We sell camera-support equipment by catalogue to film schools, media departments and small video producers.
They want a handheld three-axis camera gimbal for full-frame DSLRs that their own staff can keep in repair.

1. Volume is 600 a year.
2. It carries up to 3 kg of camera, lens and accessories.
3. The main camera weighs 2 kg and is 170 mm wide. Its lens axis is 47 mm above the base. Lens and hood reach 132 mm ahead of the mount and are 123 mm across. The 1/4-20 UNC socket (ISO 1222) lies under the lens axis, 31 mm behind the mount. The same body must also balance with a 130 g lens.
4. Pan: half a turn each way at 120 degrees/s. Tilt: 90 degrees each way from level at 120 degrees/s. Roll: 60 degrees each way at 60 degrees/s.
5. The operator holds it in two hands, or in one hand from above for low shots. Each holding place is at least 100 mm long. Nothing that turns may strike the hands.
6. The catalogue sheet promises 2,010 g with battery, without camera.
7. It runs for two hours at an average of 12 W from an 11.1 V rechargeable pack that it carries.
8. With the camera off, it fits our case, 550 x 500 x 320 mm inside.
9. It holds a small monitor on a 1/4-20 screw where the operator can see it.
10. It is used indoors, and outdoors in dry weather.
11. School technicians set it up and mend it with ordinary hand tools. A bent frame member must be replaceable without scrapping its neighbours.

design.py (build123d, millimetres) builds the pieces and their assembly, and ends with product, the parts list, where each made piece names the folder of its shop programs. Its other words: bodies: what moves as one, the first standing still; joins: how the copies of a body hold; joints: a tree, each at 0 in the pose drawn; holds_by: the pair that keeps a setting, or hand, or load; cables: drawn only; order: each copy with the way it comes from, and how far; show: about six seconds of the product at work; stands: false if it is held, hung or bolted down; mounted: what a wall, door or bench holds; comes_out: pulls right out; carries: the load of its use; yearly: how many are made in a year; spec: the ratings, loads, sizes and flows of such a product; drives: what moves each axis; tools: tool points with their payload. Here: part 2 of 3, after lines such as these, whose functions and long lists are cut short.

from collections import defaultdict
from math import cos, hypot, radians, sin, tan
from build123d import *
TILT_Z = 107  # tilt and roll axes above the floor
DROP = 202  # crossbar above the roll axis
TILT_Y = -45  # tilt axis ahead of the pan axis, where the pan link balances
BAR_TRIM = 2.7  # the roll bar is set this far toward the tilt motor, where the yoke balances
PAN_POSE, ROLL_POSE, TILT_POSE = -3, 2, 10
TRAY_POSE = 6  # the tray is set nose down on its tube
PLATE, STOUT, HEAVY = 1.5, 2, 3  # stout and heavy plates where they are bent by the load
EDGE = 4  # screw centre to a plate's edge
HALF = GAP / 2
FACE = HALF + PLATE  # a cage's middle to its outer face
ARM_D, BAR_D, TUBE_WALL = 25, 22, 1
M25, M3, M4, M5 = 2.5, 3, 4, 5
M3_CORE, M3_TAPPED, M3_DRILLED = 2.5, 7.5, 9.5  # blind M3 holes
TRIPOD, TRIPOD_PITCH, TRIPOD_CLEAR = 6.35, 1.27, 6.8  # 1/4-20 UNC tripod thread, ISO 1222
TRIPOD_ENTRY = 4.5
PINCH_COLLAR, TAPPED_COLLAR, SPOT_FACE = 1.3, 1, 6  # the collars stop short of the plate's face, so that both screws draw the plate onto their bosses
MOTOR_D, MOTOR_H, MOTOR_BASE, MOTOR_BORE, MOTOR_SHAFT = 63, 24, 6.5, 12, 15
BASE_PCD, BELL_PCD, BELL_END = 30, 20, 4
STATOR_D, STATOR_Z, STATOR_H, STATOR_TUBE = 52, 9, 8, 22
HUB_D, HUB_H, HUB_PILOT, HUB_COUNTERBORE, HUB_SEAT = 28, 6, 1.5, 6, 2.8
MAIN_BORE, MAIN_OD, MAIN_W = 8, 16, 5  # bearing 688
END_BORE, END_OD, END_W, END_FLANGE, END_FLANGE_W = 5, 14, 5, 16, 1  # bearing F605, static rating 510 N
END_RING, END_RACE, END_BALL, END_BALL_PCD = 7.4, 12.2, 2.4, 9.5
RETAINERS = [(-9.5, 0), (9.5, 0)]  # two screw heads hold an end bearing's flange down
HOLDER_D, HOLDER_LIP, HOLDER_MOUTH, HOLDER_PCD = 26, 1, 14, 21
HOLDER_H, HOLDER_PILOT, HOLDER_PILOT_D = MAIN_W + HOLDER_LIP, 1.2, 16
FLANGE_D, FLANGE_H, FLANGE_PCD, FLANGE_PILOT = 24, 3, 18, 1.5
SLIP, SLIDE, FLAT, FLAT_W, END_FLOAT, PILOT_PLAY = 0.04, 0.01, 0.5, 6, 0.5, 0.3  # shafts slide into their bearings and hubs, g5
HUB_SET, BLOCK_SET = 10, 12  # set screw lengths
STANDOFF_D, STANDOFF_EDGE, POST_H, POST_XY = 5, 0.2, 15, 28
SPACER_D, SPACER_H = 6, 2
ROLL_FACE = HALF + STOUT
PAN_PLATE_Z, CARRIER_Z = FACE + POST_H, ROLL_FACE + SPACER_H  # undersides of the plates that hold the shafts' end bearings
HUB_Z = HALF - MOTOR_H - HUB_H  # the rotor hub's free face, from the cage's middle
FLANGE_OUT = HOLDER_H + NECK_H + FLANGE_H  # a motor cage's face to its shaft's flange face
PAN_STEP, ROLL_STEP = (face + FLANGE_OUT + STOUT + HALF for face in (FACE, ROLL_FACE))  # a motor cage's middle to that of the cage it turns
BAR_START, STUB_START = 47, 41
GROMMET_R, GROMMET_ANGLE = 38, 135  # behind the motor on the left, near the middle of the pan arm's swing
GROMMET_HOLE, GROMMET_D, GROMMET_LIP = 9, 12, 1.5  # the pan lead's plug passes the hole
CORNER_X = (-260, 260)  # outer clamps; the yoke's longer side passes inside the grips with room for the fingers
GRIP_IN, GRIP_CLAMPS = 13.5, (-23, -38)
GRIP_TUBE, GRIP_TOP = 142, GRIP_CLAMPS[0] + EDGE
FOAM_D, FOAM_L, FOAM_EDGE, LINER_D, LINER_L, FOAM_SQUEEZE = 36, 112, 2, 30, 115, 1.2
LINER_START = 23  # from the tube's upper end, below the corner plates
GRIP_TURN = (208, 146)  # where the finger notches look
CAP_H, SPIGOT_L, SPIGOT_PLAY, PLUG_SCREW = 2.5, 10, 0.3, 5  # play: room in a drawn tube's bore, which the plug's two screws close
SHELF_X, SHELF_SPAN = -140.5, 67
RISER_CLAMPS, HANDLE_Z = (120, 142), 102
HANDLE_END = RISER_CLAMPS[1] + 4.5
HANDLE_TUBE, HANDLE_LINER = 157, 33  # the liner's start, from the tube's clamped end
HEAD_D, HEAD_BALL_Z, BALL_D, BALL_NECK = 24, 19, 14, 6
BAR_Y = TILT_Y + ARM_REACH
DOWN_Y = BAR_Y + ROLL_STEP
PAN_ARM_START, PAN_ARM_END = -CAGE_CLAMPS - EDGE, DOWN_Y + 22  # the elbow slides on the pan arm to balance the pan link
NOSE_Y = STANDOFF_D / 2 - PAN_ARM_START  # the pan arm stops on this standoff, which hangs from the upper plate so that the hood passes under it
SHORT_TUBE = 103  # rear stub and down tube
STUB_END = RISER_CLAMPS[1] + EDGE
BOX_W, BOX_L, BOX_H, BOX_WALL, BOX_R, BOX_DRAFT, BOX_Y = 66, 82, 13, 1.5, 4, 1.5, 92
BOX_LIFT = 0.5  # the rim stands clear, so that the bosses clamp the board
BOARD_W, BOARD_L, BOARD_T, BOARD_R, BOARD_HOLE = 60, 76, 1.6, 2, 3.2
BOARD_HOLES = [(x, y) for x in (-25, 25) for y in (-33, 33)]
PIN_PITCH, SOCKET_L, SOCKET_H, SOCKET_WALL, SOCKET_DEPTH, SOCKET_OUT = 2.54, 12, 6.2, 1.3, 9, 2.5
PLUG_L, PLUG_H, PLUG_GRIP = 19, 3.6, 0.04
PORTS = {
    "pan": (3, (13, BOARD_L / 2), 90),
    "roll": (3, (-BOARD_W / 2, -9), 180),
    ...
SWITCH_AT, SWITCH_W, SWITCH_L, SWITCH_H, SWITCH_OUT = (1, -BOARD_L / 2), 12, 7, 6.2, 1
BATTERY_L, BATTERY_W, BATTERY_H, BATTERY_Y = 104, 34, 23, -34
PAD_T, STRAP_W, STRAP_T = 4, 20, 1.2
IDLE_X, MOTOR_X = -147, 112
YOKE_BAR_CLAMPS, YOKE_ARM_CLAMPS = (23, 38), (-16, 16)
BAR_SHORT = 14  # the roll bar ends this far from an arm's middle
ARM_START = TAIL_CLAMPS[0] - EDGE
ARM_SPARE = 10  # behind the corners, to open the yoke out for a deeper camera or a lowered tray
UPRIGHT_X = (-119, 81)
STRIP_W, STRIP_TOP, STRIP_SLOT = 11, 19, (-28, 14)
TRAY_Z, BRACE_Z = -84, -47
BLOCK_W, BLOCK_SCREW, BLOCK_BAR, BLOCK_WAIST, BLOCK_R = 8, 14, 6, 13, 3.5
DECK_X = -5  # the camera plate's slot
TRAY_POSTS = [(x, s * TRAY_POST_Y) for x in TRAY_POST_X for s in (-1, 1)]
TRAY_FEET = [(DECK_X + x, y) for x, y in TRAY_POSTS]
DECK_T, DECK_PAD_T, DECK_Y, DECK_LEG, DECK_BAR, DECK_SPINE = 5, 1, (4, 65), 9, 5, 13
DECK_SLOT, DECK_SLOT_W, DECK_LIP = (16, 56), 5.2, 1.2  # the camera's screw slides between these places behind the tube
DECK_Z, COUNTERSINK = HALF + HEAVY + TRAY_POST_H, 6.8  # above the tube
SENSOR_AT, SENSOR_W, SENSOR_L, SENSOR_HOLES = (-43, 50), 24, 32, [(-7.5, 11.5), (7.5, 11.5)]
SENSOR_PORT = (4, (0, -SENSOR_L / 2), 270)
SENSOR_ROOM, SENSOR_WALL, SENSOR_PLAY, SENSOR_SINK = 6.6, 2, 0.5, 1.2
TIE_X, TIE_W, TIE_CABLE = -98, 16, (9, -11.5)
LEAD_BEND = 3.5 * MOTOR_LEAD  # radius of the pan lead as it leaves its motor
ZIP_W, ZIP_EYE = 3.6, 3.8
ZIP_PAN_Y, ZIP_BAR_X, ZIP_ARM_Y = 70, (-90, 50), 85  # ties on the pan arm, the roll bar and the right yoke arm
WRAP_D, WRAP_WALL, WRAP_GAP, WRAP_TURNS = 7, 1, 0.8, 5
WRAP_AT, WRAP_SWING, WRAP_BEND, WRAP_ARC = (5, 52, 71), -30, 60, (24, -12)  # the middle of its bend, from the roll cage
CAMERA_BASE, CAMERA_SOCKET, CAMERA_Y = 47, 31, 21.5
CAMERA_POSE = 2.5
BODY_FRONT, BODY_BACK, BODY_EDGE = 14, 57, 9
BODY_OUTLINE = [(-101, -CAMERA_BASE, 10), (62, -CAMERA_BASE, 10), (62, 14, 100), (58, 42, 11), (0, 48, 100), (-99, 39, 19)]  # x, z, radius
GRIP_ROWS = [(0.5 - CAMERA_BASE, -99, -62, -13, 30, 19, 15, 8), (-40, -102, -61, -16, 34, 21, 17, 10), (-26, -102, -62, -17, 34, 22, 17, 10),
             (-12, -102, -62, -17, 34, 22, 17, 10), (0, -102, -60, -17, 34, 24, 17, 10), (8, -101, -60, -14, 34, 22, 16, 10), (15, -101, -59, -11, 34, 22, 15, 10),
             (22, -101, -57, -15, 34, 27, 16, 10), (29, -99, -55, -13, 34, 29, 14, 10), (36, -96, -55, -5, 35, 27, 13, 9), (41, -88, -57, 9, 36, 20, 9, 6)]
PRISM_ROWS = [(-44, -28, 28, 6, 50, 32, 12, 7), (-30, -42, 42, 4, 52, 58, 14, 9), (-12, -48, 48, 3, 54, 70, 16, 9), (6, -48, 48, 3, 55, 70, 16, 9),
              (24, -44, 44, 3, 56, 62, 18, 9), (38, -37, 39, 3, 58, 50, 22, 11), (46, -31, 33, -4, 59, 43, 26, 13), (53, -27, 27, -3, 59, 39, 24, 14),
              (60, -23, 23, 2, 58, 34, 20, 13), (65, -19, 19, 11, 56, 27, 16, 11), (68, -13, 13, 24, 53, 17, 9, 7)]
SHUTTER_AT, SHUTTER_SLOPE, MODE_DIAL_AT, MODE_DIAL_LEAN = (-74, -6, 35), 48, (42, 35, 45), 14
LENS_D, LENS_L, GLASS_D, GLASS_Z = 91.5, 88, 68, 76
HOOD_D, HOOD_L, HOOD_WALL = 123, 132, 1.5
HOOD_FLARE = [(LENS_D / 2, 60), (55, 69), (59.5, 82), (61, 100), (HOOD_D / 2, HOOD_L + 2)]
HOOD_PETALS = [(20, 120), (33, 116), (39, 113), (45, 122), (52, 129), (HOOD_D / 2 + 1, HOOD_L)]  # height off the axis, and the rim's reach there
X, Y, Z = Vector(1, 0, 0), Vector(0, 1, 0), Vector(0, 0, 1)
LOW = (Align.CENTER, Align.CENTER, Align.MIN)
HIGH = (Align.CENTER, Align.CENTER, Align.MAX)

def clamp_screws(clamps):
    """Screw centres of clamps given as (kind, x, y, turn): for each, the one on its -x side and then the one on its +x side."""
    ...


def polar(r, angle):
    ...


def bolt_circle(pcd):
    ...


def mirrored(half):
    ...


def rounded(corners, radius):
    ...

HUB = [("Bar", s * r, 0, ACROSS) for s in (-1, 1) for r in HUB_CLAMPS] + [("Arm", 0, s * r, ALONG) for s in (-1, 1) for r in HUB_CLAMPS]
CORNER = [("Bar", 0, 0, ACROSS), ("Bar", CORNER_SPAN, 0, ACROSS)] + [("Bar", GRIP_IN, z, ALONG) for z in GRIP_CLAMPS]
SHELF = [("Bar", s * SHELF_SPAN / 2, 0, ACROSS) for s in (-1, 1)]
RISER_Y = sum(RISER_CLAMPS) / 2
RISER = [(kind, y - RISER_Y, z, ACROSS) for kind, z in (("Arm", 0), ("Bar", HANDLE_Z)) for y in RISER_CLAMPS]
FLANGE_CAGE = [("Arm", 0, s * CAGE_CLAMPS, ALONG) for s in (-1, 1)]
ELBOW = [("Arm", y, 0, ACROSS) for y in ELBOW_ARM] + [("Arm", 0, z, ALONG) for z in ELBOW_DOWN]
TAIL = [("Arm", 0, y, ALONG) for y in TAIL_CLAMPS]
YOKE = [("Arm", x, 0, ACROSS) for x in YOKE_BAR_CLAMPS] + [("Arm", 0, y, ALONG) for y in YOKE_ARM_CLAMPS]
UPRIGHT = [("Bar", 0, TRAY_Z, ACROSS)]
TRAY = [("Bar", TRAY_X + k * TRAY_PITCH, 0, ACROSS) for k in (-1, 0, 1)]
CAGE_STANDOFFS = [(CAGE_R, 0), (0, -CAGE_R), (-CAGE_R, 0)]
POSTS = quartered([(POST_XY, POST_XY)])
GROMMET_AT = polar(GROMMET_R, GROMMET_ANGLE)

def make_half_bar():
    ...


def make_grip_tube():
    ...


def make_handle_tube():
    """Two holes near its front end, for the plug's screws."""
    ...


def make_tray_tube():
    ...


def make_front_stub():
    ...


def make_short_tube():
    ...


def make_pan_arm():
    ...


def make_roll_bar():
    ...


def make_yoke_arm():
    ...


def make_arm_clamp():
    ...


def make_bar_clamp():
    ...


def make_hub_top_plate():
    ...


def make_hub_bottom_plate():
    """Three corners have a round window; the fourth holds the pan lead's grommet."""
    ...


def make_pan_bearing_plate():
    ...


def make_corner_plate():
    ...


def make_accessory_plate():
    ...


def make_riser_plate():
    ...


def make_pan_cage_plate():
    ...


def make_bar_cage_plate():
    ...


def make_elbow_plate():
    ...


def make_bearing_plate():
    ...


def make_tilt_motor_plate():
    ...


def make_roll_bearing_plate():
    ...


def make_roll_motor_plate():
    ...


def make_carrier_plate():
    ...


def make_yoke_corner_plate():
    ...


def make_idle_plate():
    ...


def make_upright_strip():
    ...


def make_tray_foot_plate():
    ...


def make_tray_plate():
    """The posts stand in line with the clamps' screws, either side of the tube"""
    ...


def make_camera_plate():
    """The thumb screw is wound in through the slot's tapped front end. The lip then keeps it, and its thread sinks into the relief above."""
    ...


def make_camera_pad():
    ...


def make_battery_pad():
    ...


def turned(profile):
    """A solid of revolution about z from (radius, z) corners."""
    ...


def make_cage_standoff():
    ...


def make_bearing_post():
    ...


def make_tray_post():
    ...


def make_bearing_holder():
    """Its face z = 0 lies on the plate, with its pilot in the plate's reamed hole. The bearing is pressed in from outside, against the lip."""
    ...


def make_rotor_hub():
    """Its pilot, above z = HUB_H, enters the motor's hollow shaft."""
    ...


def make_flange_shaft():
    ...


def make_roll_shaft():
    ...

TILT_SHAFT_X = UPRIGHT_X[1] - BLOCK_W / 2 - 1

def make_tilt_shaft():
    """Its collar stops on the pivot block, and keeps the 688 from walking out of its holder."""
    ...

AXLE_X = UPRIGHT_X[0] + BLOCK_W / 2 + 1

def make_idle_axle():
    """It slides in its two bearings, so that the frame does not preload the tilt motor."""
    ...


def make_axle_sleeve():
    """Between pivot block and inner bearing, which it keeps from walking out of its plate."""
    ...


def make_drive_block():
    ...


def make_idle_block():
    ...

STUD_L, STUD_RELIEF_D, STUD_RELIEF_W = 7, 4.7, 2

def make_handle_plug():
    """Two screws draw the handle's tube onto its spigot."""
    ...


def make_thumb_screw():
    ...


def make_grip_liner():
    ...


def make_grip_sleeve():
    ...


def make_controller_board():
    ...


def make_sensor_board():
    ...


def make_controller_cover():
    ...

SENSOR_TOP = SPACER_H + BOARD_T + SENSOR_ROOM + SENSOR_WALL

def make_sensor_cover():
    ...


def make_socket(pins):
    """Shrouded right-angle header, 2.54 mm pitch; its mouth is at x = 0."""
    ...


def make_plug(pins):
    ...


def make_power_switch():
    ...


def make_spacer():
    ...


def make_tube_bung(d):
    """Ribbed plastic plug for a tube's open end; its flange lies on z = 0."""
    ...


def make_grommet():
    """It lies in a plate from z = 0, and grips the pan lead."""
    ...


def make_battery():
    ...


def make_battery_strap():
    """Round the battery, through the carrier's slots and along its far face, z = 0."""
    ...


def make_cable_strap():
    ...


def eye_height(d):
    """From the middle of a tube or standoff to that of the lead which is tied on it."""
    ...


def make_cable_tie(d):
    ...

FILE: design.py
def wrap_place(share):
    """The spiral wrap's middle and its way, at a share of its length."""
    angle = radians(WRAP_ARC[0] + share * (WRAP_ARC[1] - WRAP_ARC[0]))
    return Vector(cos(angle), sin(angle), 0) * WRAP_BEND, Vector(sin(angle), -cos(angle), 0)


def make_spiral_wrap():
    """A band wound round the tilt lead, which bends about z."""
    pitch, steps = WRAP_BEND * radians(WRAP_ARC[0] - WRAP_ARC[1]) / WRAP_TURNS, 10 * WRAP_TURNS
    with BuildPart() as part:
        for k in range(steps + 1):
            (middle, way), angle = wrap_place(k / steps), radians(360 * WRAP_TURNS * k / steps)
            out = Z * cos(angle) + way.cross(Z) * sin(angle)
            with BuildSketch(Plane(middle + out * (WRAP_D - WRAP_WALL) / 2, way, way.cross(out))):
                Rectangle(pitch - WRAP_GAP, WRAP_WALL)
        loft()
    return part.part


def make_motor_base():
    """Base and bearing tube; the mounting face is z = 0."""
    r, bore = MOTOR_D / 2, MOTOR_SHAFT / 2 + 0.05
    with BuildPart() as part:
        add(turned([(bore, 0), (r - 1, 0), (r, 1), (r, MOTOR_BASE), (r - 2, MOTOR_BASE), (r - 2, 5), (STATOR_TUBE / 2, 5),
                    (STATOR_TUBE / 2, STATOR_Z + STATOR_H + 2), (bore, STATOR_Z + STATOR_H + 2)]))
        with Locations(*bolt_circle(BASE_PCD)):
            Hole(M3 / 2)
    return part.part


def make_motor_stator():
    """Twelve wound teeth."""
    with BuildPart() as part:
        with BuildSketch(Plane.XY.offset(STATOR_Z)):
            Circle(STATOR_D / 2)
            Circle(STATOR_D / 2 - 1.5, mode=Mode.SUBTRACT)
            with PolarLocations(STATOR_D / 2, 12, start_angle=15):
                Rectangle(6, 2, mode=Mode.SUBTRACT)
            with PolarLocations(19.5, 12):
                Rectangle(11, 3.5)
            Circle(15)
            Circle(STATOR_TUBE / 2, mode=Mode.SUBTRACT)
        extrude(amount=STATOR_H)
        with BuildSketch(Plane.YZ.offset(15.5)) as coil:
            with Locations((0, STATOR_Z + STATOR_H / 2)):
                RectangleRounded(7.6, STATOR_H + 4, 2.5)
        winding = extrude(coil.sketch, amount=8, mode=Mode.PRIVATE)
        with PolarLocations(0, 12):
            add(winding)
    return part.part


def make_motor_rotor():
    """Bell with fourteen magnets and the hollow shaft."""
    r, end, rim = MOTOR_D / 2, MOTOR_H - BELL_END, MOTOR_BASE + 0.5
    with BuildPart() as part:
        add(turned([(MOTOR_BORE / 2, 1), (MOTOR_SHAFT / 2, 1), (MOTOR_SHAFT / 2, end), (r - 2.5, end), (r - 2.5, rim), (r, rim),
                    (r, MOTOR_H - 2.5), (r - 4, MOTOR_H), (MOTOR_BORE / 2, MOTOR_H)]))
        with BuildSketch(Plane.XY.offset(STATOR_Z)):
            with PolarLocations(STATOR_D / 2 + 2, 14):
                Rectangle(3, 10)
        extrude(amount=STATOR_H)
        with BuildSketch(Plane.XY.offset(end)):
            with PolarLocations(21, 6):
                SlotOverall(15, 9, rotation=90)
        extrude(amount=BELL_END, mode=Mode.SUBTRACT)
        with BuildSketch(Plane.XY.offset(end)):
            with Locations(*bolt_circle(BELL_PCD)):
                Circle(M3 / 2)
        extrude(amount=BELL_END, mode=Mode.SUBTRACT)
    return part.part


def ring(bore, outside, width):
    return turned([(bore / 2, 0), (outside / 2, 0), (outside / 2, width), (bore / 2, width)])


def make_end_bearing_outer():
    """F605ZZ; the flange is at the top, and the shields lie below the rings' faces."""
    r, under, race, shield = END_OD / 2, END_W - END_FLANGE_W, END_RACE / 2, END_RING / 2 + 0.05
    with BuildPart() as part:
        add(turned([(shield, 0.3), (race, 0.3), (race, 0), (r - 0.2, 0), (r, 0.2), (r, under), (END_FLANGE / 2, under), (END_FLANGE / 2, END_W),
                    (race, END_W), (race, END_W - 0.3), (shield, END_W - 0.3)]))
        with Locations((0, 0, END_W / 2)):
            Torus(END_BALL_PCD / 2, END_BALL / 2 + 0.05, mode=Mode.SUBTRACT)
    return part.part


def make_end_bearing_inner():
    with BuildPart() as part:
        add(ring(END_BORE, END_RING, END_W))
        with Locations((0, 0, END_W / 2)):
            Torus(END_BALL_PCD / 2, END_BALL / 2)
    return part.part


def screw(d, length, head, socket, socket_z):
    """A socket screw: its head's profile from the shank outward and up, and its key size."""
    with BuildPart() as part:
        add(turned([(0, -length), (d / 2 - 0.3, -length), (d / 2, 0.3 - length), *head, (0, head[-1][1])]))
        with BuildSketch(Plane.XY.offset(socket_z)):
            RegularPolygon(socket / 2, 6, major_radius=False)
        extrude(amount=head[-1][1] - socket_z, mode=Mode.SUBTRACT)
    return part.part


def make_button_screw(d, length):
    r, h = 0.95 * d, 0.55 * d
    return screw(d, length, [(d / 2, 0), (r, 0), (r, 0.15 * h), (0.9 * r, 0.42 * h), (0.7 * r, 0.75 * h), (0.45 * r, h)], round(0.65 * d * 2) / 2, 0.35 * h)


def make_cap_screw(length):
    return screw(M3, length, [(M3 / 2, 0), (2.75, 0), (2.75, 2.7), (2.5, 3)], 2.5, 1.4)


def make_countersunk_screw(length):
    return screw(M3, length, [(M3 / 2, -1.86), (3.36, 0)], 2, -1.2)


def make_set_screw(d, length):
    return screw(d, length, [(d / 2, 0)], d / 2, -2)


def make_tapping_screw(length):
    with BuildPart() as part:
        add(turned([(0, -length), (0.3, -length), (1.45, 2.3 - length), (1.45, 0), (2.75, 0), (2.75, 1.4), (1.8, 2.4), (0, 2.4)]))
        with Locations((0, 0, 2.4)), PolarLocations(0, 2, angular_range=180):
            Box(3, 0.7, 1.3, align=HIGH, mode=Mode.SUBTRACT)
    return part.part


def make_lock_nut():
    with BuildPart() as part:
        with BuildSketch():
            RegularPolygon(4, 6, major_radius=False)
        extrude(amount=4.7)
        add(turned([(0, 4.7), (3.75, 4.7), (3.2, 6.2), (0, 6.2)]))
        Hole(M5 / 2)
    return part.part


def make_ball_head_body():
    """Mini ball head, foot on z = 0: the notch looks toward +y, the wing knob toward -x."""
    r = HEAD_D / 2
    with BuildPart() as part:
        Cylinder(r, HEAD_BALL_Z, align=LOW)
        with Locations((0, 0, HEAD_BALL_Z)):
            Sphere(r, arc_size1=0)
        split(bisect_by=Plane.XY.offset(HEAD_BALL_Z + 8), keep=Keep.BOTTOM)
        with BuildSketch(Plane.YZ):
            with Locations((2, 10)):
                Circle(5)
        extrude(amount=-16)
        with BuildSketch(Plane.YZ.offset(-16)):
            with Locations((2, 10)):
                SlotOverall(21, 10)
        extrude(amount=-7)
        with Locations((0, 0, HEAD_BALL_Z)):
            Sphere(BALL_D / 2 + 0.02, mode=Mode.SUBTRACT)
            Cylinder(5.5, r, align=LOW, mode=Mode.SUBTRACT)
            Box(1.4, r, r, align=(Align.CENTER, Align.MAX, Align.MIN), mode=Mode.SUBTRACT)
        with BuildSketch(Plane.XZ):
            SlotCenterPoint((0, HEAD_BALL_Z + r), (0, HEAD_BALL_Z), BALL_NECK + 0.6)
        extrude(amount=-HEAD_D, mode=Mode.SUBTRACT)
        Cylinder(TRIPOD / 2, STUD_L + 1, align=LOW, mode=Mode.SUBTRACT)
    return part.part


def make_ball_head_stem():
    """Ball at the origin, locking wheel and 1/4-20 stud above."""
    with BuildPart() as part:
        Sphere(BALL_D / 2)
        add(turned([(0, 0), (BALL_NECK / 2, 0), (BALL_NECK / 2, 12.5), (8.5, 12.5), (9, 18), (13, 18), (13.5, 18.5), (13.5, 23), (13, 23.5),
                    (TRIPOD / 2, 23.5), (TRIPOD / 2, 29), (2.4, 30), (0, 30)]))
        with Locations((0, 0, 21)), PolarLocations(13.7, 24):
            Cylinder(0.7, 7, mode=Mode.SUBTRACT)
    return part.part


def sculpted(rows):
    """A smooth body through level sections whose sides slant in toward the front."""
    with BuildPart() as part:
        for z, left, right, front, rear, nose, cheek, radius in rows:
            half = (right - left) / 2
            with BuildSketch(Plane(((left + right) / 2, 0, z))):
                add(rounded(mirrored([(nose / 2, front), (half, front + cheek), (half, rear)]), radius))
        loft()
    return part.part


def knurled_wheel(d, width, ribs):
    with BuildPart() as part:
        Cylinder(d / 2, width, align=LOW)
        with PolarLocations(d / 2, ribs):
            Box(1, 1, width, align=LOW, mode=Mode.SUBTRACT)
    return part.part


def make_camera_body():
    """Full-frame DSLR, from the middle of its lens mount; it looks toward -y."""
    shutter, back = Pos(SHUTTER_AT) * Rot(SHUTTER_SLOPE, 0, 0), Plane.XZ.offset(1 - BODY_BACK)
    with BuildPart() as part:
        with BuildSketch(Plane.XZ.offset(-BODY_FRONT)) as front:
            Polygon(*[corner[:2] for corner in BODY_OUTLINE], align=None)
            for x, z, radius in BODY_OUTLINE:
                fillet(front.vertices().sort_by_distance((x, z))[0], radius)
        extrude(amount=BODY_FRONT - BODY_BACK)
        fillet(part.edges().filter_by(Plane.XZ), BODY_EDGE)
        add(sculpted(GRIP_ROWS))
        add(sculpted(PRISM_ROWS))  # mirror box and prism housing
        with BuildSketch(Plane.XZ):
            Circle(36)
        extrude(amount=-BODY_FRONT)  # lens mount
        for drop, length, width in ((-2.5, 24, 9), (5, 46, 26)):
            with BuildSketch(Plane(shutter * Pos(-4, 0, drop))):
                Ellipse(length / 2, width / 2)
        loft(mode=Mode.SUBTRACT)  # finger scoop
        with Locations(shutter):
            Cylinder(4.5, 4, align=HIGH)  # shutter button
        with Locations(Pos(-75, 8, 33) * Rot(0, 0, -8) * Rot(-90, 0, 0)):
            add(knurled_wheel(21, 4.5, 24))  # main dial
        with Locations(*[(x, 24, 46.5 + x / 11) for x in (-43, -56, -68, -80)]):
            Cylinder(3, 5)  # buttons
        with BuildSketch(Plane(Pos(-58, 39, 40.5) * Rot(0, -5, 0))):
            RectangleRounded(42, 17, 3)
        extrude(amount=3)  # top display
        with Locations(Pos(MODE_DIAL_AT) * Rot(0, MODE_DIAL_LEAN, 0)):
            Cylinder(10.5, 8, align=HIGH)
            add(knurled_wheel(24, 5.5, 30))  # mode dial
        with Locations((0, 42, 65)):
            Box(24, 18, 6, align=LOW)  # hot shoe
        with Locations((0, 42, 68.4)):
            Box(19, 20, 1.6, align=LOW, mode=Mode.SUBTRACT)
            Box(13, 20, 4, align=LOW, mode=Mode.SUBTRACT)
        with BuildSketch(Plane.XZ.offset(-BODY_FRONT - 2)):
            with Locations((48, 14)):
                RectangleRounded(11, 10, 2)  # badge
        extrude(amount=3)
        with BuildSketch(Plane.XZ.offset(-BODY_FRONT - 2)):
            with Locations((47, -6)):
                SlotOverall(20, 9, rotation=90)  # lens release
        extrude(amount=11)
        with BuildSketch(Plane.XY.offset(23)):
            with Locations((58, 35)):
                RectangleRounded(16, 17, 3)
                Rectangle(12, 12, mode=Mode.SUBTRACT)
        extrude(amount=2)  # strap lug
        with BuildSketch(back):
            with Locations((0, 47)):
                RectangleRounded(36, 24, 7)
        extrude(amount=-11)  # eyecup
        with BuildSketch(back):
            with Locations((6, -6)):
                RectangleRounded(70, 56, 4)  # screen
            with Locations((-54, -14)):
                Circle(16)  # thumb dial
        extrude(amount=-3)
        with Locations((0, CAMERA_SOCKET, -CAMERA_BASE)):
            Cylinder(TRIPOD / 2, TRIPOD_ENTRY + 2, align=LOW, mode=Mode.SUBTRACT)
    return part.part


def petal_hood():
    """Long petals above and below, short ones at the sides."""
    inside = [(r - HOOD_WALL, z) for r, z in HOOD_FLARE]
    with BuildPart() as part:
        with BuildSketch(Plane.XZ):
            with BuildLine():
                for flare in (HOOD_FLARE, inside):
                    Spline(*flare)
                for end in (0, -1):
                    Line(HOOD_FLARE[end], inside[end])
            make_face()
        revolve(axis=Axis.Z)
        with BuildSketch(Plane.YZ):
            with BuildLine():
                rim = Spline(*mirrored(HOOD_PETALS[::-1]))
                Polyline(rim @ 0, rim @ 0 + Y * 10, rim @ 1 + Y * 10, rim @ 1)
            make_face()
        extrude(amount=HOOD_D, both=True, mode=Mode.SUBTRACT)
    return part.part


def make_lens_barrel():
    """85 mm f/1.2 with its hood, along z from the mount."""
    r, glass = LENS_D / 2, GLASS_D / 2
    with BuildPart() as part:
        add(turned([(0, 0), (34, 0), (34, 5), (r - 3, 12), (r - 3, 24), (r + 1, 25), (r + 1, 56), (r - 0.5, 57), (r + 1, 62), (r - 3, 66), (r - 3, LENS_L),
                    (r - 4.5, LENS_L), (r - 4.5, LENS_L - 3), (glass + 1, LENS_L - 4), (glass, GLASS_Z + 4), (glass, GLASS_Z), (0, GLASS_Z)]))
        with Locations((0, 0, 40)), PolarLocations(r + 1, 60):
            Box(1.6, 1.8, 32, mode=Mode.SUBTRACT)  # focus ring
        add(petal_hood())
    return part.part


def make_lens_glass():
    edge, crown = (GLASS_D / 2, GLASS_Z + 3), (0, LENS_L - 3)
    with BuildPart() as part:
        with BuildSketch(Plane.XZ):
            with BuildLine():
                Polyline(crown, (0, GLASS_Z), (GLASS_D / 2, GLASS_Z), edge)
                TangentArc(crown, edge, tangent=(1, 0))
            make_face()
        revolve(axis=Axis.Z)
    return part.part


# Where every copy stands, what holds it, and the order in which it goes on

LINKS = {"handle": Pos(0, 0, TILT_Z + DROP)}
LINKS["pan link"] = LINKS["handle"] * Rot(0, 0, PAN_POSE)
LINKS["yoke"] = LINKS["pan link"] * Pos(0, 0, -DROP) * Rot(0, ROLL_POSE, 0)
LINKS["cradle"] = LINKS["yoke"] * Pos(BAR_TRIM, TILT_Y, 0) * Rot(TILT_POSE, 0, 0)
PLACES, BODIES, JOINS = defaultdict(list), defaultdict(list), []
FLIP = Rot(180, 0, 0)


class Frame:
    """A place on a link, with its own x and z."""

    def __init__(self, body, origin=(0, 0, 0), z=Z, x=X, base=None):
        self.body = body
        self.place = (LINKS[body] if base is None else base) * Plane(origin, x, z).location

    def inner(self, origin=(0, 0, 0), z=Z, x=X, body=None):
        return Frame(body or self.body, origin, z, x, self.place)

    def point(self, *at):
        return [round(v, 3) for v in (self.place * Pos(*at)).position]

    def way(self, way):
        return [round(v, 6) for v in (self.place * Pos(Vector(way).normalized())).position - self.place.position]

    def via(self, at, way):
        return [self.body, self.point(at), self.way(way)]

    def copy(self, piece, at=(0, 0, 0), turn=Location()):
        PLACES[piece].append(self.place * Pos(*at) * turn)
        BODIES[self.body].append(name := f"{piece}-{len(PLACES[piece])}")
        return name

    def tube(self, piece, start, along):
        return self.inner(start, along, Z if abs(along.Z) < 0.5 else X).copy(piece)

    def put(self, copies, way=Z, travel=40):
        return {"put": copies, "from": self.way(way), "travel": travel}

    def put_along(self, copies, *moves):
        return {"put": copies, "path": [[round(v * move.length, 3) for v in self.way(move)] for move in moves]}

    def fit(self, name, steps, way=Z, travel=60):
        """A group that is built aside and then put on."""
        return [{"group": name, "steps": steps}, self.put([f"@{name}"], way, travel)]

    def screws(self, piece, points, z, side=1):
        return self.put([self.copy(piece, (x, y, z), FLIP if side < 0 else Location()) for x, y in points], Z * side, 30)


class Cage(Frame):
    """Clamps and standoffs between two plates, on its sides -1 and 1. Each plate carries its own halves of the clamps, and the tubes are laid in between.
    plates: how far the screws' heads stand off the bosses on each side. handed: the plates have an outer face, so the one on side -1 is turned over."""

    def __init__(self, link, name, clamps, tubes, origin=(0, 0, 0), z=Z, x=X, standoffs=(), plates=(PLATE, PLATE), handed=False):
        super().__init__(link.body, origin, z, x, link.place)
        self.name, self.clamps, self.tubes, self.standoffs = name, clamps, tubes, list(standoffs)
        self.pillars = [self.copy("Cage standoff", (x, y, -HALF)) for x, y in standoffs]
        self.face, self.handed = {side: HALF + thickness for side, thickness in zip((-1, 1), plates)}, handed

    def plate(self, piece, side):
        if self.handed:
            return self.copy(piece, (0, 0, side * HALF), Rot(0, 90 - 90 * side, 0))
        return self.copy(piece, (0, 0, HALF if side > 0 else -self.face[side]))

    def halves(self, side):
        names = [self.copy(f"{kind} clamp", (x, y, 0), Rot(0, 0, turn) * Rot(0, 90 - 90 * side, 0)) for kind, x, y, turn in self.clamps]
        JOINS.extend([name, held, "clamp"] for name, held in zip(names, self.tubes))
        return names

    def tapped(self, side):
        """Where the halves on this side have their tapped bosses."""
        return clamp_screws(self.clamps)[side < 0::2]

    def through(self, side, points):
        return self.screws("Medium screw" if self.face[side] > FACE else "Short screw", points, side * self.face[side], side)

    def leaf(self, piece, side, more=()):
        """A plate with its halves of the clamps, and on side -1 the standoffs."""
        pillars, feet = (self.pillars, self.standoffs) if side < 0 else ([], [])
        return [{"put": [self.plate(piece, side)]}, *more, self.put(self.halves(side) + pillars, Z * -side), self.through(side, self.tapped(side) + feet)]

    def offer(self, piece, side, more=()):
        return self.fit(f"{self.name} side {side}", self.leaf(piece, side, more), Z * side)

    def pinch(self, *sides):
        return [self.screws("Pinch screw", self.tapped(-side), side * self.face[side], side) for side in sides or (1, -1)]

    def close(self, piece, more=()):
        return [*self.offer(piece, 1, more), *self.pinch()]


def end_bearing(fixed, moving, plate, face, side=1):
    """An F605 pressed into a plate's face up to its flange."""
    at, turn = (0, 0, side * (face + END_FLANGE_W - END_W)), FLIP if side < 0 else Location()
    outer, inner = fixed.copy("End bearing outer", at, turn), moving.copy("End bearing inner", at, turn)
    JOINS.append([outer, plate, "press"])
    return fixed.put([outer, inner], Z * side, 20)


class MotorJoint:
    """Motor and end bearing are each put on the shaft, which lines them up, and only then screwed to the cage.
    The hub's set screw looks along the moving frame's x."""

    def __init__(self, name, cage, moving):
        self.name, self.cage, self.moving = name, cage, moving
        self.base = cage.copy("Motor base", (0, 0, HALF), FLIP)
        self.stator = cage.copy("Motor stator", (0, 0, HALF), FLIP)
        self.rotor = moving.copy("Motor rotor", (0, 0, HALF), FLIP)

    def lead(self, angle, way=1):
        out = Vector(cos(radians(angle)), sin(radians(angle)), 0)
        return self.cage.via(out * MOTOR_D / 2 + Z * (HALF - MOTOR_BASE / 2), out * way)

    def flange_shaft(self, piece, cage, plate):
        """The shaft on the first plate of the cage that it turns."""
        shaft = self.moving.copy(piece, (0, 0, -self.cage.face[-1] - FLANGE_OUT))
        return cage.leaf(plate, -1, [cage.put([shaft], -Z, 20), cage.screws("Flange screw", bolt_circle(FLANGE_PCD), -HALF)])

    def stack(self, bearing_plate, shaft):
        """The bearing plate, the steps that put the shaft through its 688, and the motor on the shaft."""
        c, m, seat = self.cage, self.moving, (0, 0, -self.cage.face[-1] - HOLDER_H)
        holder, outer = c.copy("Bearing holder", (0, 0, -c.face[-1]), FLIP), c.copy("Main bearing outer", seat)
        JOINS.append([outer, holder, "press"])
        bearing = c.fit(f"{self.name} holder", [{"put": [holder]}, c.put([outer, m.copy("Main bearing inner", seat)], -Z, 20)], -Z, 20)
        motor = [{"put": [self.base, self.stator, self.rotor]}, m.put([m.copy("Rotor hub", (0, 0, HUB_Z))], -Z, 20),
                 m.screws("Hub screw", bolt_circle(BELL_PCD), HUB_Z + HUB_H - HUB_SEAT, -1)]
        return [*c.leaf(bearing_plate, -1, [*bearing, c.screws("Holder screw", bolt_circle(HOLDER_PCD), -HALF)]), *shaft, *c.fit(f"{self.name} motor", motor)]

    def motor_screws(self):
        return self.cage.screws("Short screw", bolt_circle(BASE_PCD), self.cage.face[1])

    def set_screw(self):
        m = self.moving
        return m.put([m.inner((MAIN_BORE / 2 - FLAT + HUB_SET, 0, HUB_Z + HUB_H / 2), X, Z).copy("Hub set screw")], X, 70)

    def end(self, piece, z, screw, more=()):
        """The end plate goes over the shaft; then its screws, the lock nut and the hub's set screw."""
        c, m, top = self.cage, self.moving, z + PLATE
        plate = c.copy(piece, (0, 0, z))
        steps = [{"put": [plate]}, end_bearing(c, m, plate, top), c.screws("Retaining screw", RETAINERS, top + END_FLANGE_W), *more]
        return [*c.fit(f"{self.name} end plate", steps), c.screws(screw, POSTS, top), m.put([m.copy("Lock nut", (0, 0, top + END_FLANGE_W))], Z, 20), self.set_screw()]


def grip(frame, piece, length, liner_at, end):
    """A tube along the frame's z with its liner, sleeve and end piece; the notches look along x."""
    pipe, liner = frame.copy(piece), frame.copy("Grip liner", (0, 0, liner_at))
    sleeve, cap = frame.copy("Grip sleeve", (0, 0, liner_at + (LINER_L - FOAM_L) / 2)), frame.copy(end, (0, 0, length))
    JOINS.extend([[liner, pipe, "press"], [sleeve, liner, "press"]])
    return pipe, cap, [{"put": [pipe]}, frame.put([liner], Z, 140), frame.put([sleeve], Z, 140), frame.put([cap], Z, 20)]


class Port(Frame):
    """A socket soldered at a board's edge; x is the way its mouth looks."""

    def __init__(self, board, name, pins, at, angle):
        way = Vector(cos(radians(angle)), sin(radians(angle)), 0)
        super().__init__(board.body, Vector(*at, BOARD_T) + way * SOCKET_OUT, Z, way, board.place)
        self.pins, self.socket = pins, self.copy(f"Socket {pins}")
        JOINS.append([self.socket, name, "solder"])

    def plug_in(self):
        plug = self.copy(f"Plug {self.pins}", (-SOCKET_DEPTH, 0, 0))
        JOINS.append([plug, self.socket, "press"])  # a plug is held by its contact springs and friction lock
        return self.put([plug], X, 15)

    def lead(self, way=1, side=0):
        return self.via((PLUG_L - SOCKET_DEPTH, side, SOCKET_H / 2), X * way)


def twice(tubes):
    return [held for held in tubes for _ in range(2)]


handle, pan_link, yoke, cradle = (Frame(body) for body in LINKS)

# Hub and pan joint
bars = [handle.tube("Half bar", -X * BAR_START, -X), handle.tube("Half bar", X * BAR_START, X)]
stubs = [handle.tube("Front stub", -Y * STUB_START, -Y), handle.tube("Short tube", Y * (STUB_END - SHORT_TUBE), Y)]
hub = Cage(handle, "hub", HUB, twice(bars + stubs))
pan = MotorJoint("pan", hub, pan_link.inner(x=X - Y))
pan_arm = pan_link.tube("Pan arm", (0, PAN_ARM_START, -PAN_STEP), Y)
pan_cage = Cage(pan_link, "pan cage", FLANGE_CAGE, [pan_arm] * 2, (0, 0, -PAN_STEP), -Z, X, [(0, NOSE_Y)], (STOUT, STOUT))
steps = [*pan.flange_shaft("Flange shaft", pan_cage, "Pan cage plate"), pan_cage.put([pan_arm]), *pan_cage.close("Bar cage plate")]
ORDER = [*pan.stack("Hub bottom plate", hub.fit("pan shaft", steps, -Z, 90)), hub.put(bars + stubs)]
ORDER += hub.close("Hub top plate", [hub.put([hub.copy("Bearing post", (x, y, FACE)) for x, y in POSTS]), hub.screws("Short screw", POSTS, HALF, -1)])
ORDER += [pan.motor_screws(), *pan.end("Pan bearing plate", PAN_PLATE_Z, "Short screw")]

# Accessory plate, corners, grips and top handle
shelf = Cage(handle, "accessory plate", SHELF, bars[:1] * 2, (SHELF_X, 0, 0), plates=(PINCH_COLLAR, PLATE))
ORDER += [shelf.put(shelf.halves(-1), -Z), *shelf.close("Accessory plate")]
for side, x, bar, turn, name in zip((1, -1), CORNER_X, bars, GRIP_TURN, ("left", "right")):
    notches = Vector(cos(radians(turn)), sin(radians(turn)), 0)
    at = (x + side * GRIP_IN, 0, GRIP_TOP)
    pipe, bung, steps = grip(handle.inner(at, -Z, notches), "Grip tube", GRIP_TUBE, LINER_START, "Bar bung")
    JOINS.append([bung, pipe, "press"])
    corner = Cage(handle, f"{name} corner", CORNER, twice([bar, pipe]), (x, 0, 0), -Y * side, X * side)
    ORDER += [*corner.offer("Corner plate", -1), *corner.fit(f"{name} grip", steps), *corner.close("Corner plate")]
top = handle.inner((0, HANDLE_END, HANDLE_Z), -Y, -Z)
pipe, _, steps = grip(top, "Handle tube", HANDLE_TUBE, HANDLE_LINER, "Handle plug")
steps += [top.put([top.inner((s * BAR_D / 2, 0, HANDLE_TUBE - PLUG_SCREW), X * s, Z).copy("Short screw")], X * s, 30) for s in (-1, 1)]
riser = Cage(handle, "riser", RISER, twice([stubs[1], pipe]), (0, RISER_Y, 0), X, Y, handed=True)
ORDER += [*riser.offer("Riser plate", -1), *riser.fit("top handle", steps), *riser.close("Riser plate")]
for open_end, piece, held in ((handle.inner((CORNER_X[0] - EDGE, 0, 0), -X, Z), "Bar bung", bars[0]), (handle.inner((CORNER_X[1] + EDGE, 0, 0), X, Z), "Bar bung", bars[1]),
                              (top.inner(z=-Z), "Bar bung", pipe), (handle.inner((0, STUB_END, 0), Y), "Stub bung", stubs[1])):
    JOINS.append([bung := open_end.copy(piece), held, "press"])
    ORDER.append(open_end.put([bung], Z, 15))
head = top.inner((0, 0, HANDLE_TUBE + CAP_H), Z, Y)
ball = head.inner((0, 0, HEAD_BALL_Z), Y, X, "monitor mount")
ORDER.append(head.put([head.copy("Ball head body"), ball.copy("Ball head stem")]))

# Elbow, down tube and roll joint
down_tube = pan_link.tube("Short tube", (0, DOWN_Y, ARM_START - DROP), Z)
elbow = Cage(pan_link, "elbow", ELBOW, twice([pan_arm, down_tube]), (0, DOWN_Y, -PAN_STEP), X, Y)
ORDER += [*elbow.offer("Elbow plate", -1), elbow.put([down_tube]), *elbow.close("Elbow plate")]
roll_cage = Cage(pan_link, "roll cage", TAIL, [down_tube] * 2, (0, DOWN_Y, -DROP), Y, -X, POSTS, (STOUT, STOUT))
roll = MotorJoint("roll", roll_cage, yoke.inner((0, DOWN_Y, 0), Y, -Z))
fork = yoke.inner((BAR_TRIM, 0, 0))
roll_bar = fork.tube("Roll bar", (IDLE_X + BAR_SHORT, BAR_Y, 0), X)
bar_cage = Cage(yoke, "bar cage", FLANGE_CAGE, [roll_bar] * 2, (0, BAR_Y, 0), -Y, Z, plates=(STOUT, PINCH_COLLAR))
steps = [*roll.flange_shaft("Roll shaft", bar_cage, "Bar cage plate"), bar_cage.put([roll_bar]), bar_cage.put(bar_cage.halves(1)), *bar_cage.pinch()]
ORDER += roll_cage.fit("roll joint", roll.stack("Roll bearing plate", roll_cage.fit("roll shaft", steps, -Z, 70)), -Z)
ORDER += [*roll_cage.close("Roll motor plate"), roll.motor_screws(), roll_cage.put([roll_cage.copy("Carrier spacer", (x, y, ROLL_FACE)) for x, y in POSTS])]

# Controller
carrier = roll_cage.inner((0, 0, CARRIER_Z + PLATE))
box = carrier.inner((0, BOX_Y, 0))
board = box.inner((0, 0, SPACER_H))
controller = board.copy("Controller board")
ports = {name: Port(board, controller, *where) for name, where in PORTS.items()}
switch = board.inner((SWITCH_AT[0], SWITCH_AT[1] - SWITCH_OUT, BOARD_T), Z, -Y).copy("Power switch")
JOINS.append([switch, controller, "solder"])
ORDER += roll.end("Carrier plate", CARRIER_Z, "Carrier screw", [
    box.put([box.copy("Board spacer", (x, y, 0)) for x, y in BOARD_HOLES]),
    *box.fit("controller", [{"put": [controller]}, board.put([switch, *[port.socket for port in ports.values()]])]),
    box.put([box.copy("Controller cover", (0, 0, BOX_LIFT))]),
    box.screws("Cover screw", BOARD_HOLES, -PLATE, -1),
])

# Cradle
tray_tube = cradle.tube("Tray tube", (UPRIGHT_X[0] - STRIP_W / 2, 0, TRAY_Z), X)
tray = Cage(cradle, "tray", TRAY, [tray_tube] * 3, (0, 0, TRAY_Z), Z.rotate(Axis.X, TRAY_POSE), plates=(PLATE, HEAVY))
deck = tray.inner((DECK_X, 0, DECK_Z))
posts = [tray.put([tray.copy("Tray post", (x, y, tray.face[1])) for x, y in TRAY_FEET]), tray.screws("Medium screw", TRAY_FEET, HALF, -1)]
steps = [*tray.leaf("Tray foot plate", -1), tray.put([tray_tube]), *tray.close("Tray plate", posts)]
pivots = [(0, -BLOCK_SCREW), (0, BLOCK_SCREW)]
for x, block in zip(UPRIGHT_X, ("Idle block", "Drive block")):
    upright = Cage(cradle, f"upright with {block.lower()}", UPRIGHT, [tray_tube], (x, 0, 0), -Y, X, [(0, BRACE_Z)], (STOUT, STOUT))
    steps += upright.offer("Upright strip", -1, [upright.put([cradle.inner((x, 0, 0), X, Y).copy(block)]), upright.through(-1, pivots)])
    steps += [*upright.close("Upright strip"), upright.through(1, pivots + upright.standoffs)]
sensor_box = deck.inner((*SENSOR_AT, 0), -Z, -X)
sensor_at = sensor_box.inner((0, 0, SPACER_H))
sensor = sensor_at.copy("Sensor board")
sensor_port = Port(sensor_at, sensor, *SENSOR_PORT)
thumb = deck.inner((0, CAMERA_Y + CAMERA_SOCKET, 0), body="thumb screw")
steps += deck.fit("camera plate", [
    {"put": [deck.copy("Camera plate")]},
    deck.put_along([thumb.copy("Thumb screw")], Y * (DECK_SLOT[0] - CAMERA_Y - CAMERA_SOCKET), Z * -20),
    sensor_box.put([sensor_box.copy("Board spacer", (x, y, 0)) for x, y in SENSOR_HOLES]),
    *sensor_box.fit("sensor", [{"put": [sensor]}, sensor_at.put([sensor_port.socket])]),
    sensor_box.put([sensor_box.copy("Sensor cover")]),
    sensor_box.screws("Sensor screw", SENSOR_HOLES, SENSOR_TOP - SENSOR_SINK),
    sensor_port.plug_in(),
])
steps += [deck.screws("Plate screw", TRAY_POSTS, DECK_T), deck.put([deck.copy("Camera pad", (0, 0, DECK_T))])]
steps.append({"put": [cradle.copy("Cable strap", (TIE_X, 0, TRAY_Z))], "in_place": "wound"})
JOINS += [["Camera pad-1", "Camera plate-1", "glue"], ["Cable strap-1", tray_tube, "tie"]]

# Tilt and idle cage, each built on its arm and plugged into the cradle
arms = [fork.tube("Yoke arm", (x, TILT_Y + ARM_START, 0), Y) for x in (IDLE_X, MOTOR_X)]
tilt_cage = Cage(fork, "tilt cage", TAIL, arms[1:] * 2, (MOTOR_X, TILT_Y, 0), X, -Z, CAGE_STANDOFFS)
tilt = MotorJoint("tilt", tilt_cage, cradle.inner((MOTOR_X, 0, 0), X, Z))
steps += tilt_cage.fit("tilt joint", [
    *tilt.stack("Bearing plate", [tilt_cage.put([cradle.inner((TILT_SHAFT_X, 0, 0), X, Z).copy("Tilt shaft")], -Z)]),
    tilt_cage.put(arms[1:]), *tilt_cage.close("Tilt motor plate"), tilt_cage.through(1, CAGE_STANDOFFS), tilt.motor_screws(), tilt.set_screw(),
])
# The outer idle plate comes on the axle, which finds the inner bearing and so places the plate before it is screwed down
idle_cage, idle_axis = Cage(fork, "idle cage", TAIL, arms[:1] * 2, (IDLE_X, TILT_Y, 0), -X, Z), cradle.inner((IDLE_X, 0, 0), -X, Z)
steps += idle_cage.fit("idle joint", [
    *idle_cage.leaf("Idle plate", -1, [end_bearing(idle_cage, idle_axis, "Idle plate-1", FACE, -1)]),
    idle_cage.put(arms[:1]), idle_cage.put(idle_cage.halves(1)), *idle_cage.pinch(-1),
    *idle_cage.fit("idle axle", [{"put": [idle_cage.plate("Idle plate", 1)]}, end_bearing(idle_cage, idle_axis, "Idle plate-2", FACE),
                                 idle_cage.put([cradle.inner((AXLE_X, 0, 0), -X, Z).copy("Idle axle")], Z, 70)]),
    *idle_cage.pinch(1), idle_cage.through(1, idle_cage.tapped(1)),
    idle_cage.put([cradle.inner((UPRIGHT_X[0] - BLOCK_W / 2, 0, 0), -X, Z).copy("Axle sleeve")], -Z, 20),
])
steps.append(cradle.put([cradle.copy("Block set screw", (x, 0, bore / 2 - FLAT + BLOCK_SET)) for x, bore in zip(UPRIGHT_X, (END_BORE, MAIN_BORE))]))
ORDER += fork.fit("cradle and arms", steps, -Y, 130)

# The yoke's corners are closed last, on the arms as shaft and axle hold them in line
for side, x, arm, name in zip((1, -1), (IDLE_X, MOTOR_X), arms, ("left", "right")):
    corner = Cage(fork, f"{name} yoke corner", YOKE, twice([roll_bar, arm]), (x, BAR_Y, 0), Z * side, X * side)
    ORDER += [*corner.offer("Yoke corner plate", -1), *corner.close("Yoke corner plate")]

# Battery, plugs, ties and camera
pack = carrier.inner((0, BATTERY_Y, 0))
ORDER += [pack.put([pack.copy("Battery pad")]), pack.put([pack.copy("Battery", (0, 0, PAD_T))])]
ORDER.append({"put": [pack.copy("Battery strap", (0, 0, -PLATE))], "in_place": "threaded"})
JOINS += [["Battery pad-1", "Carrier plate-1", "glue"], ["Battery strap-1", "Battery-1", "tie"], ["Battery strap-1", "Carrier plate-1", "tie"]]
ORDER += [port.plug_in() for name, port in ports.items() if name != "joystick"]
ORDER.append(handle.put([grommet := handle.copy("Grommet", (*GROMMET_AT, -FACE))], -Z, 8))
JOINS.append([grommet, "Hub bottom plate-1", "snap"])


def tied(link, at, way, side, held, d=ARM_D):
    """Ties a lead on one side of a tube or standoff; gives the lead's points through the tie."""
    place = link.inner(at, -side, way)
    ORDER.append({"put": [zip_tie := place.copy("Cable tie" if d == ARM_D else "Standoff tie")], "in_place": "tied"})
    JOINS.append([zip_tie, held, "tie"])
    return [place.via((x, 0, -eye_height(d)), X) for x in (-ZIP_W / 2, ZIP_W / 2)]


rear = pan_link.inner((0, DOWN_Y, -DROP))
PLUG_Y = CARRIER_Z + PLATE + SPACER_H + BOARD_T + SOCKET_H / 2
outward = Vector(cos(radians(WRAP_SWING)), sin(radians(WRAP_SWING)), 0)
wrap = rear.inner(WRAP_AT, outward.cross(Z), outward)
left_standoff, right_standoff = roll_cage.pillars[:2]

# The loops hang free and pay out as the joints turn; their points are given on the links
# The pan lead is tied with 185 mm free from the grommet, for half a turn each way; its slack hangs under the pan arm
PAN_LEAD = [
    pan.lead(GROMMET_ANGLE), handle.via((*polar(MOTOR_D / 2 + LEAD_BEND, GROMMET_ANGLE), HALF - MOTOR_BASE / 2 - LEAD_BEND), -Z),
    *[handle.via((*GROMMET_AT, z), -Z) for z in (GROMMET_LIP - HALF, -GROMMET_LIP - FACE)],
    pan_link.via((-36, 25, -33), (-1, -0.1, -0.9)), pan_link.via((-44, 24, -48), -Z), pan_link.via((-36, 25, -76), (0.4, 0.2, -1)),
    pan_link.via((-22, 31, -98), (1, 0.3, -1)), pan_link.via((-4, 34, -105), (1, 0.1, 0)), pan_link.via((15, 38, -87), (0.1, 0.2, 1)),
    pan_link.via((9, 48, -69), (-0.7, 1, 1)), *tied(pan_link, (0, ZIP_PAN_Y, -PAN_STEP), Y, -Z, pan_arm),
    pan_link.via((-12, 85, -65), (-1, 0.7, -0.3)), pan_link.via((-24, 102, -68), Y), rear.via((-24, -2, 141), (0, 1, 0.8)),
    rear.via((-22, 18, 156), (0.4, 1, 0)), ports["pan"].lead(-1),
]
ROLL_LEAD = [ports["roll"].lead(), rear.via((53, PLUG_Y + 2, 71), -Z), rear.via((50, 26, 35), (0, -0.2, -1)), rear.via((44, 16, 6), (-0.6, -0.4, -0.8)), roll.lead(180, -1)]
TILT_LEAD = [
    ports["tilt"].lead(), *[wrap.via(*wrap_place(share)) for share in (0, 0.5, 1)], rear.via((43, 16, 35), (-0.7, -0.5, -0.6)),
    *tied(rear, (POST_XY, 0, POST_XY), -Y, X, right_standoff, STANDOFF_D), rear.via((47, -13, 14), (0.6, -0.1, -1)),
    rear.via((52, -15, -24), (-0.2, -0.2, -1)), fork.via((34, BAR_Y + 18, -43), (-0.7, -0.7, 0)), fork.via((29, BAR_Y + 3, -26), (0.4, -0.3, 1)),
    *tied(fork, (ZIP_BAR_X[1], BAR_Y, 0), X, -Z, roll_bar), fork.via((72, BAR_Y - 2, -23), (1, -0.1, -0.2)), fork.via((104, BAR_Y - 16, -23), (0.7, -1, 0.1)),
    *tied(fork, (MOTOR_X, TILT_Y + ZIP_ARM_Y, 0), -Y, -Z, arms[1]),
    fork.via((118, TILT_Y + 62, -26), (0.3, -1, -0.7)), fork.via((124.5, TILT_Y + 40, -32), -Y), tilt.lead(35, -1),
]
ARM_END = BAR_Y + YOKE_ARM_CLAMPS[1] + EDGE + ARM_SPARE
SENSOR_WAY = [
    ports["sensor"].lead(), rear.via((-56, 25, 57), (-0.1, -0.2, -1)), rear.via((-44, 17, 35), (0.8, -0.5, -0.6)),
    *tied(rear, (-POST_XY, 0, POST_XY), -Y, -X, left_standoff, STANDOFF_D), rear.via((-44, -14, 15), (-0.7, -0.1, -1)),
    rear.via((-54, -6, -22), (0, 0.1, -1)), fork.via((-57, BAR_Y + 30, -40), (-0.2, -1, 0.1)), fork.via((-65, BAR_Y + 17, -18), (-0.5, 0, 1)),
    *tied(fork, (ZIP_BAR_X[0], BAR_Y, 0), -X, Y, roll_bar),
    fork.via((-110, BAR_Y + 26, -1), (-0.7, 1, 0)), fork.via((-134, ARM_END + 14, -3), -X), fork.via((IDLE_X, ARM_END + 1, -3), -Y),
    fork.via((IDLE_X, TILT_Y + 32, -3), -Y), fork.via((IDLE_X - 3, TILT_Y + 8, -16), (0, -1, -0.5)), fork.via((IDLE_X, TILT_Y - 26, -52), (0.1, 0, -1)),
    cradle.via((-140, -8, -84), (0.3, 0.6, -0.8)), cradle.via((UPRIGHT_X[0] - 3, 7, TRAY_Z - 20.5), (1, 0.15, 0.1)),
    cradle.via((TIE_X, TIE_CABLE[0], TRAY_Z + TIE_CABLE[1]), (1, 0.1, 0.25)), cradle.via((-72, 14, TRAY_Z - 4), (1, 0, 0.2)),
    deck.via((SENSOR_AT[0] - 2, 10, -18), (0.1, -0.1, 1)), sensor_port.lead(-1),
]
# The red lead is plus and ends on pin 1, which feeds the fuse and then the MOSFET that blocks a reversed supply; the black one ends on pin 2, ground
BATTERY_LEADS = [
    [pack.via((BATTERY_L / 2, 8 - side, PAD_T + 8), X), pack.via((62 + side, 20, PAD_T + 8), Y), pack.via((48, 40 + side, PAD_T + 8), (-1, 0.3, 0)),
     pack.via((24, 52 + side, PAD_T + 5), (-1, 0.8, 0)), ports["battery"].lead(-1, side)]
    for side in (PIN_PITCH / 2, -PIN_PITCH / 2)
]
ORDER.append({"put": [wrap.copy("Spiral wrap")], "in_place": "wound"})
on_screw = deck.inner((0, CAMERA_Y + CAMERA_SOCKET, DECK_T + DECK_PAD_T), Z, X.rotate(Axis.Z, CAMERA_POSE))
camera = on_screw.inner((0, -CAMERA_SOCKET, CAMERA_BASE))
lens = camera.inner(z=-Y)
ORDER.append(camera.put_along([camera.copy("Camera body"), lens.copy("Lens barrel"), lens.copy("Lens glass")], Z * (TRIPOD_ENTRY + 1), Y * -160))


def copies(piece, shape):
    return [place * shape for place in PLACES[piece]]


if __name__ == "__main__":
    assembly = Compound(children=[
        *copies("Hub bottom plate", make_hub_bottom_plate()),  # Hub bottom plate
        *copies("Hub top plate", make_hub_top_plate()),  # Hub top plate
        *copies("Pan bearing plate", make_pan_bearing_plate()),  # Pan bearing plate
        *copies("Corner plate", make_corner_plate()),  # Corner plate
        *copies("Accessory plate", make_accessory_plate()),  # Accessory plate
        *copies("Riser plate", make_riser_plate()),  # Riser plate
        *copies("Pan cage plate", make_pan_cage_plate()),  # Pan cage plate
        *copies("Elbow plate", make_elbow_plate()),  # Elbow plate
        *copies("Bearing plate", make_bearing_plate()),  # Bearing plate
        *copies("Roll bearing plate", make_roll_bearing_plate()),  # Roll bearing plate
        *copies("Roll motor plate", make_roll_motor_plate()),  # Roll motor plate
        *copies("Carrier plate", make_carrier_plate()),  # Carrier plate
        *copies("Bar cage plate", make_bar_cage_plate()),  # Bar cage plate
        *copies("Yoke corner plate", make_yoke_corner_plate()),  # Yoke corner plate
        *copies("Tilt motor plate", make_tilt_motor_plate()),  # Tilt motor plate
        *copies("Idle plate", make_idle_plate()),  # Idle plate
        *copies("Upright strip", make_upright_strip()),  # Upright strip
        *copies("Tray foot plate", make_tray_foot_plate()),  # Tray foot plate
        *copies("Tray plate", make_tray_plate()),  # Tray plate
        *copies("Camera plate", make_camera_plate()),  # Camera plate
        *copies("Half bar", make_half_bar()),  # Half bar
        *copies("Grip tube", make_grip_tube()),  # Grip tube
        *copies("Handle tube", make_handle_tube()),  # Handle tube
        *copies("Tray tube", make_tray_tube()),  # Tray tube
        *copies("Front stub", make_front_stub()),  # Front stub
        *copies("Short tube", make_short_tube()),  # Short tube
        *copies("Pan arm", make_pan_arm()),  # Pan arm
        *copies("Roll bar", make_roll_bar()),  # Roll bar
        *copies("Yoke arm", make_yoke_arm()),  # Yoke arm
        *copies("Arm clamp", make_arm_clamp()),  # Arm clamp
        *copies("Bar clamp", make_bar_clamp()),  # Bar clamp
        *copies("Cage standoff", make_cage_standoff()),  # Cage standoff
        *copies("Bearing post", make_bearing_post()),  # Bearing post
        *copies("Tray post", make_tray_post()),  # Tray post
        *copies("Bearing holder", make_bearing_holder()),  # Bearing holder
        *copies("Rotor hub", make_rotor_hub()),  # Rotor hub
        *copies("Flange shaft", make_flange_shaft()),  # Flange shaft
        *copies("Roll shaft", make_roll_shaft()),  # Roll shaft
        *copies("Tilt shaft", make_tilt_shaft()),  # Tilt shaft
        *copies("Idle axle", make_idle_axle()),  # Idle axle
        *copies("Axle sleeve", make_axle_sleeve()),  # Axle sleeve
        *copies("Drive block", make_drive_block()),  # Drive block
        *copies("Idle block", make_idle_block()),  # Idle block
        *copies("Handle plug", make_handle_plug()),  # Handle plug
        *copies("Thumb screw", make_thumb_screw()),  # Thumb screw
        *copies("Grip liner", make_grip_liner()),  # Grip liner
        *copies("Grip sleeve", make_grip_sleeve()),  # Grip sleeve
        *copies("Camera pad", make_camera_pad()),  # Camera pad
        *copies("Battery pad", make_battery_pad()),  # Battery pad
        *copies("Controller board", make_controller_board()),  # Controller board
        *copies("Sensor board", make_sensor_board()),  # Sensor board
        *copies("Controller cover", make_controller_cover()),  # Controller cover
        *copies("Sensor cover", make_sensor_cover()),  # Sensor cover
        *copies("Motor base", make_motor_base()),  # Motor base
        *copies("Motor stator", make_motor_stator()),  # Motor stator
        *copies("Motor rotor", make_motor_rotor()),  # Motor rotor
        *copies("End bearing outer", make_end_bearing_outer()),  # End bearing outer
        *copies("Board spacer", make_spacer()),  # Board spacer
        *copies("Carrier spacer", make_spacer()),  # Carrier spacer
        *copies("Power switch", make_power_switch()),  # Power switch
        *copies("Bar bung", make_tube_bung(BAR_D)),  # Bar bung
        *copies("Stub bung", make_tube_bung(ARM_D)),  # Stub bung
        *copies("Grommet", make_grommet()),  # Grommet
        *copies("Battery", make_battery()),  # Battery
        *copies("Battery strap", make_battery_strap()),  # Battery strap
        *copies("Cable strap", make_cable_strap()),  # Cable strap
        *copies("Cable tie", make_cable_tie(ARM_D)),  # Cable tie
        *copies("Standoff tie", make_cable_tie(STANDOFF_D)),  # Standoff tie
        *copies("Spiral wrap", make_spiral_wrap()),  # Spiral wrap
        *copies("Ball head body", make_ball_head_body()),  # Ball head body
        *copies("Ball head stem", make_ball_head_stem()),  # Ball head stem
        *copies("Camera body", make_camera_body()),  # Camera body
        *copies("Lens barrel", make_lens_barrel()),  # Lens barrel
        *copies("Lens glass", make_lens_glass()),  # Lens glass
        *copies("Lock nut", make_lock_nut()),  # Lock nut
        *copies("End bearing inner", make_end_bearing_inner()),  # End bearing inner
        *copies("Main bearing inner", ring(MAIN_BORE, 10.6, MAIN_W)),  # Main bearing inner
        *copies("Main bearing outer", ring(11, MAIN_OD, MAIN_W)),  # Main bearing outer
        *copies("Socket 2", make_socket(2)),  # Socket 2
        *copies("Socket 3", make_socket(3)),  # Socket 3
        *copies("Socket 4", make_socket(4)),  # Socket 4
        *copies("Socket 5", make_socket(5)),  # Socket 5
        *copies("Plug 2", make_plug(2)),  # Plug 2
        *copies("Plug 3", make_plug(3)),  # Plug 3
        *copies("Plug 4", make_plug(4)),  # Plug 4
        *copies("Pinch screw", make_button_screw(M3, 25)),  # Pinch screw
        *copies("Medium screw", make_button_screw(M3, 8)),  # Medium screw
        *copies("Short screw", make_button_screw(M3, 6)),  # Short screw
        *copies("Flange screw", make_button_screw(M3, 5)),  # Flange screw
        *copies("Carrier screw", make_button_screw(M3, 10)),  # Carrier screw
        *copies("Retaining screw", make_button_screw(M25, 4)),  # Retaining screw
        *copies("Sensor screw", make_button_screw(M3, 16)),  # Sensor screw
        *copies("Holder screw", make_button_screw(M25, 6)),  # Holder screw
        *copies("Hub screw", make_cap_screw(6)),  # Hub screw
        *copies("Plate screw", make_countersunk_screw(10)),  # Plate screw
        *copies("Hub set screw", make_set_screw(M3, HUB_SET)),  # Hub set screw
        *copies("Block set screw", make_set_screw(M4, BLOCK_SET)),  # Block set screw
        *copies("Cover screw", make_tapping_screw(13)),  # Cover screw
    ])


def made(names, material, finish, **more):
    return {name: {"folder": name.lower().replace(" ", "_"), "material": material, "finish": finish, **more} for name in names}


def bought(name, finish, **more):
    return {"bought": name, "finish": finish, **more}


def thread(male, d, pitch, start, end):
    return {"male": male, "d": d, "pitch": pitch, "from": start, "to": end}


def tapped(pcd, start, end):
    return [thread(False, M3, 0.5, [x, y, start], [x, y, end]) for x, y in bolt_circle(pcd)]


def bought_standoff(length, grams):
    ends = [(0, length)] if length < 2 * M3_DRILLED else [(0, M3_TAPPED), (length, length - M3_TAPPED)]
    return bought(f"round aluminium standoff M3 x {length}, {STANDOFF_D} mm, female both ends", BLACK, material="aluminium", grams=grams,
                  threads=[thread(False, M3, 0.5, [0, 0, start], [0, 0, end]) for start, end in ends])


ALUMINIUM, BLACK, SCREW_FINISH = "aluminium 6061-T6", "#1c1d1b anodised", "#5b5b57 steel"
MOTOR = "brushless gimbal motor 5208, 12N14P, 15 ohm, 12 V, hollow shaft 12 mm"
CAMERA = "full-frame DSLR camera with 85 mm f/1.2 lens and hood"
BALL_HEAD = "mini ball head 1/4-20 with locking knob"
END_BEARING = "flanged ball bearing F605ZZ 5x14x5"
PLATES = [name for name in PLACES if name.endswith((" plate", " strip"))]
TUBES = ["Half bar", "Grip tube", "Handle tube", "Tray tube", "Front stub", "Short tube", "Pan arm", "Roll bar", "Yoke arm"]
MACHINED = ["Bearing holder", "Rotor hub", "Axle sleeve", "Drive block", "Idle block"]

product = {
    "name": "Handheld 3-axis camera gimbal",
    "yearly": 600,
    "pieces": {
        **made(PLATES + TUBES + MACHINED, ALUMINIUM, BLACK),
        **made(["Arm clamp", "Bar clamp"], "aluminium A380", "#1c1d1b paint"),
        **made(["Flange shaft", "Roll shaft", "Tilt shaft"], "alloy steel 42CrMo4", "zinc steel"),
        **made(["Idle axle"], "alloy steel 42CrMo4", "#242422 zinc steel"),
        **made(["Handle plug"], ALUMINIUM, BLACK, threads=[thread(True, TRIPOD, TRIPOD_PITCH, [0, 0, CAP_H + STUD_RELIEF_W], [0, 0, CAP_H + STUD_L])]),
        **made(["Grip liner"], "foam", "#e0bc14 rubber"),
        **made(["Grip sleeve", "Battery pad"], "foam", "black rubber"),
        **made(["Camera pad"], "rubber", "black rubber"),
        **made(["Controller board", "Sensor board"], "FR4", "black plastic"),
        **made(["Controller cover"], "ABS", "black plastic"),
        **made(["Sensor cover"], "PA12", "black plastic"),
        "Motor base": bought(MOTOR, BLACK, material="aluminium", grams=38, threads=tapped(BASE_PCD, 0, 5)),
        "Motor stator": bought(MOTOR, "copper", material="steel", grams=74),
        "Motor rotor": bought(MOTOR, BLACK, material="steel", grams=68, threads=tapped(BELL_PCD, MOTOR_H, MOTOR_H - BELL_END)),
        "Main bearing outer": {"bought": "BEARING 688"},
        "Main bearing inner": {"bought": "BEARING 688"},
        "End bearing outer": bought(END_BEARING, "steel", material="steel", grams=2.7),
        "End bearing inner": bought(END_BEARING, "steel", material="steel", grams=1.1),
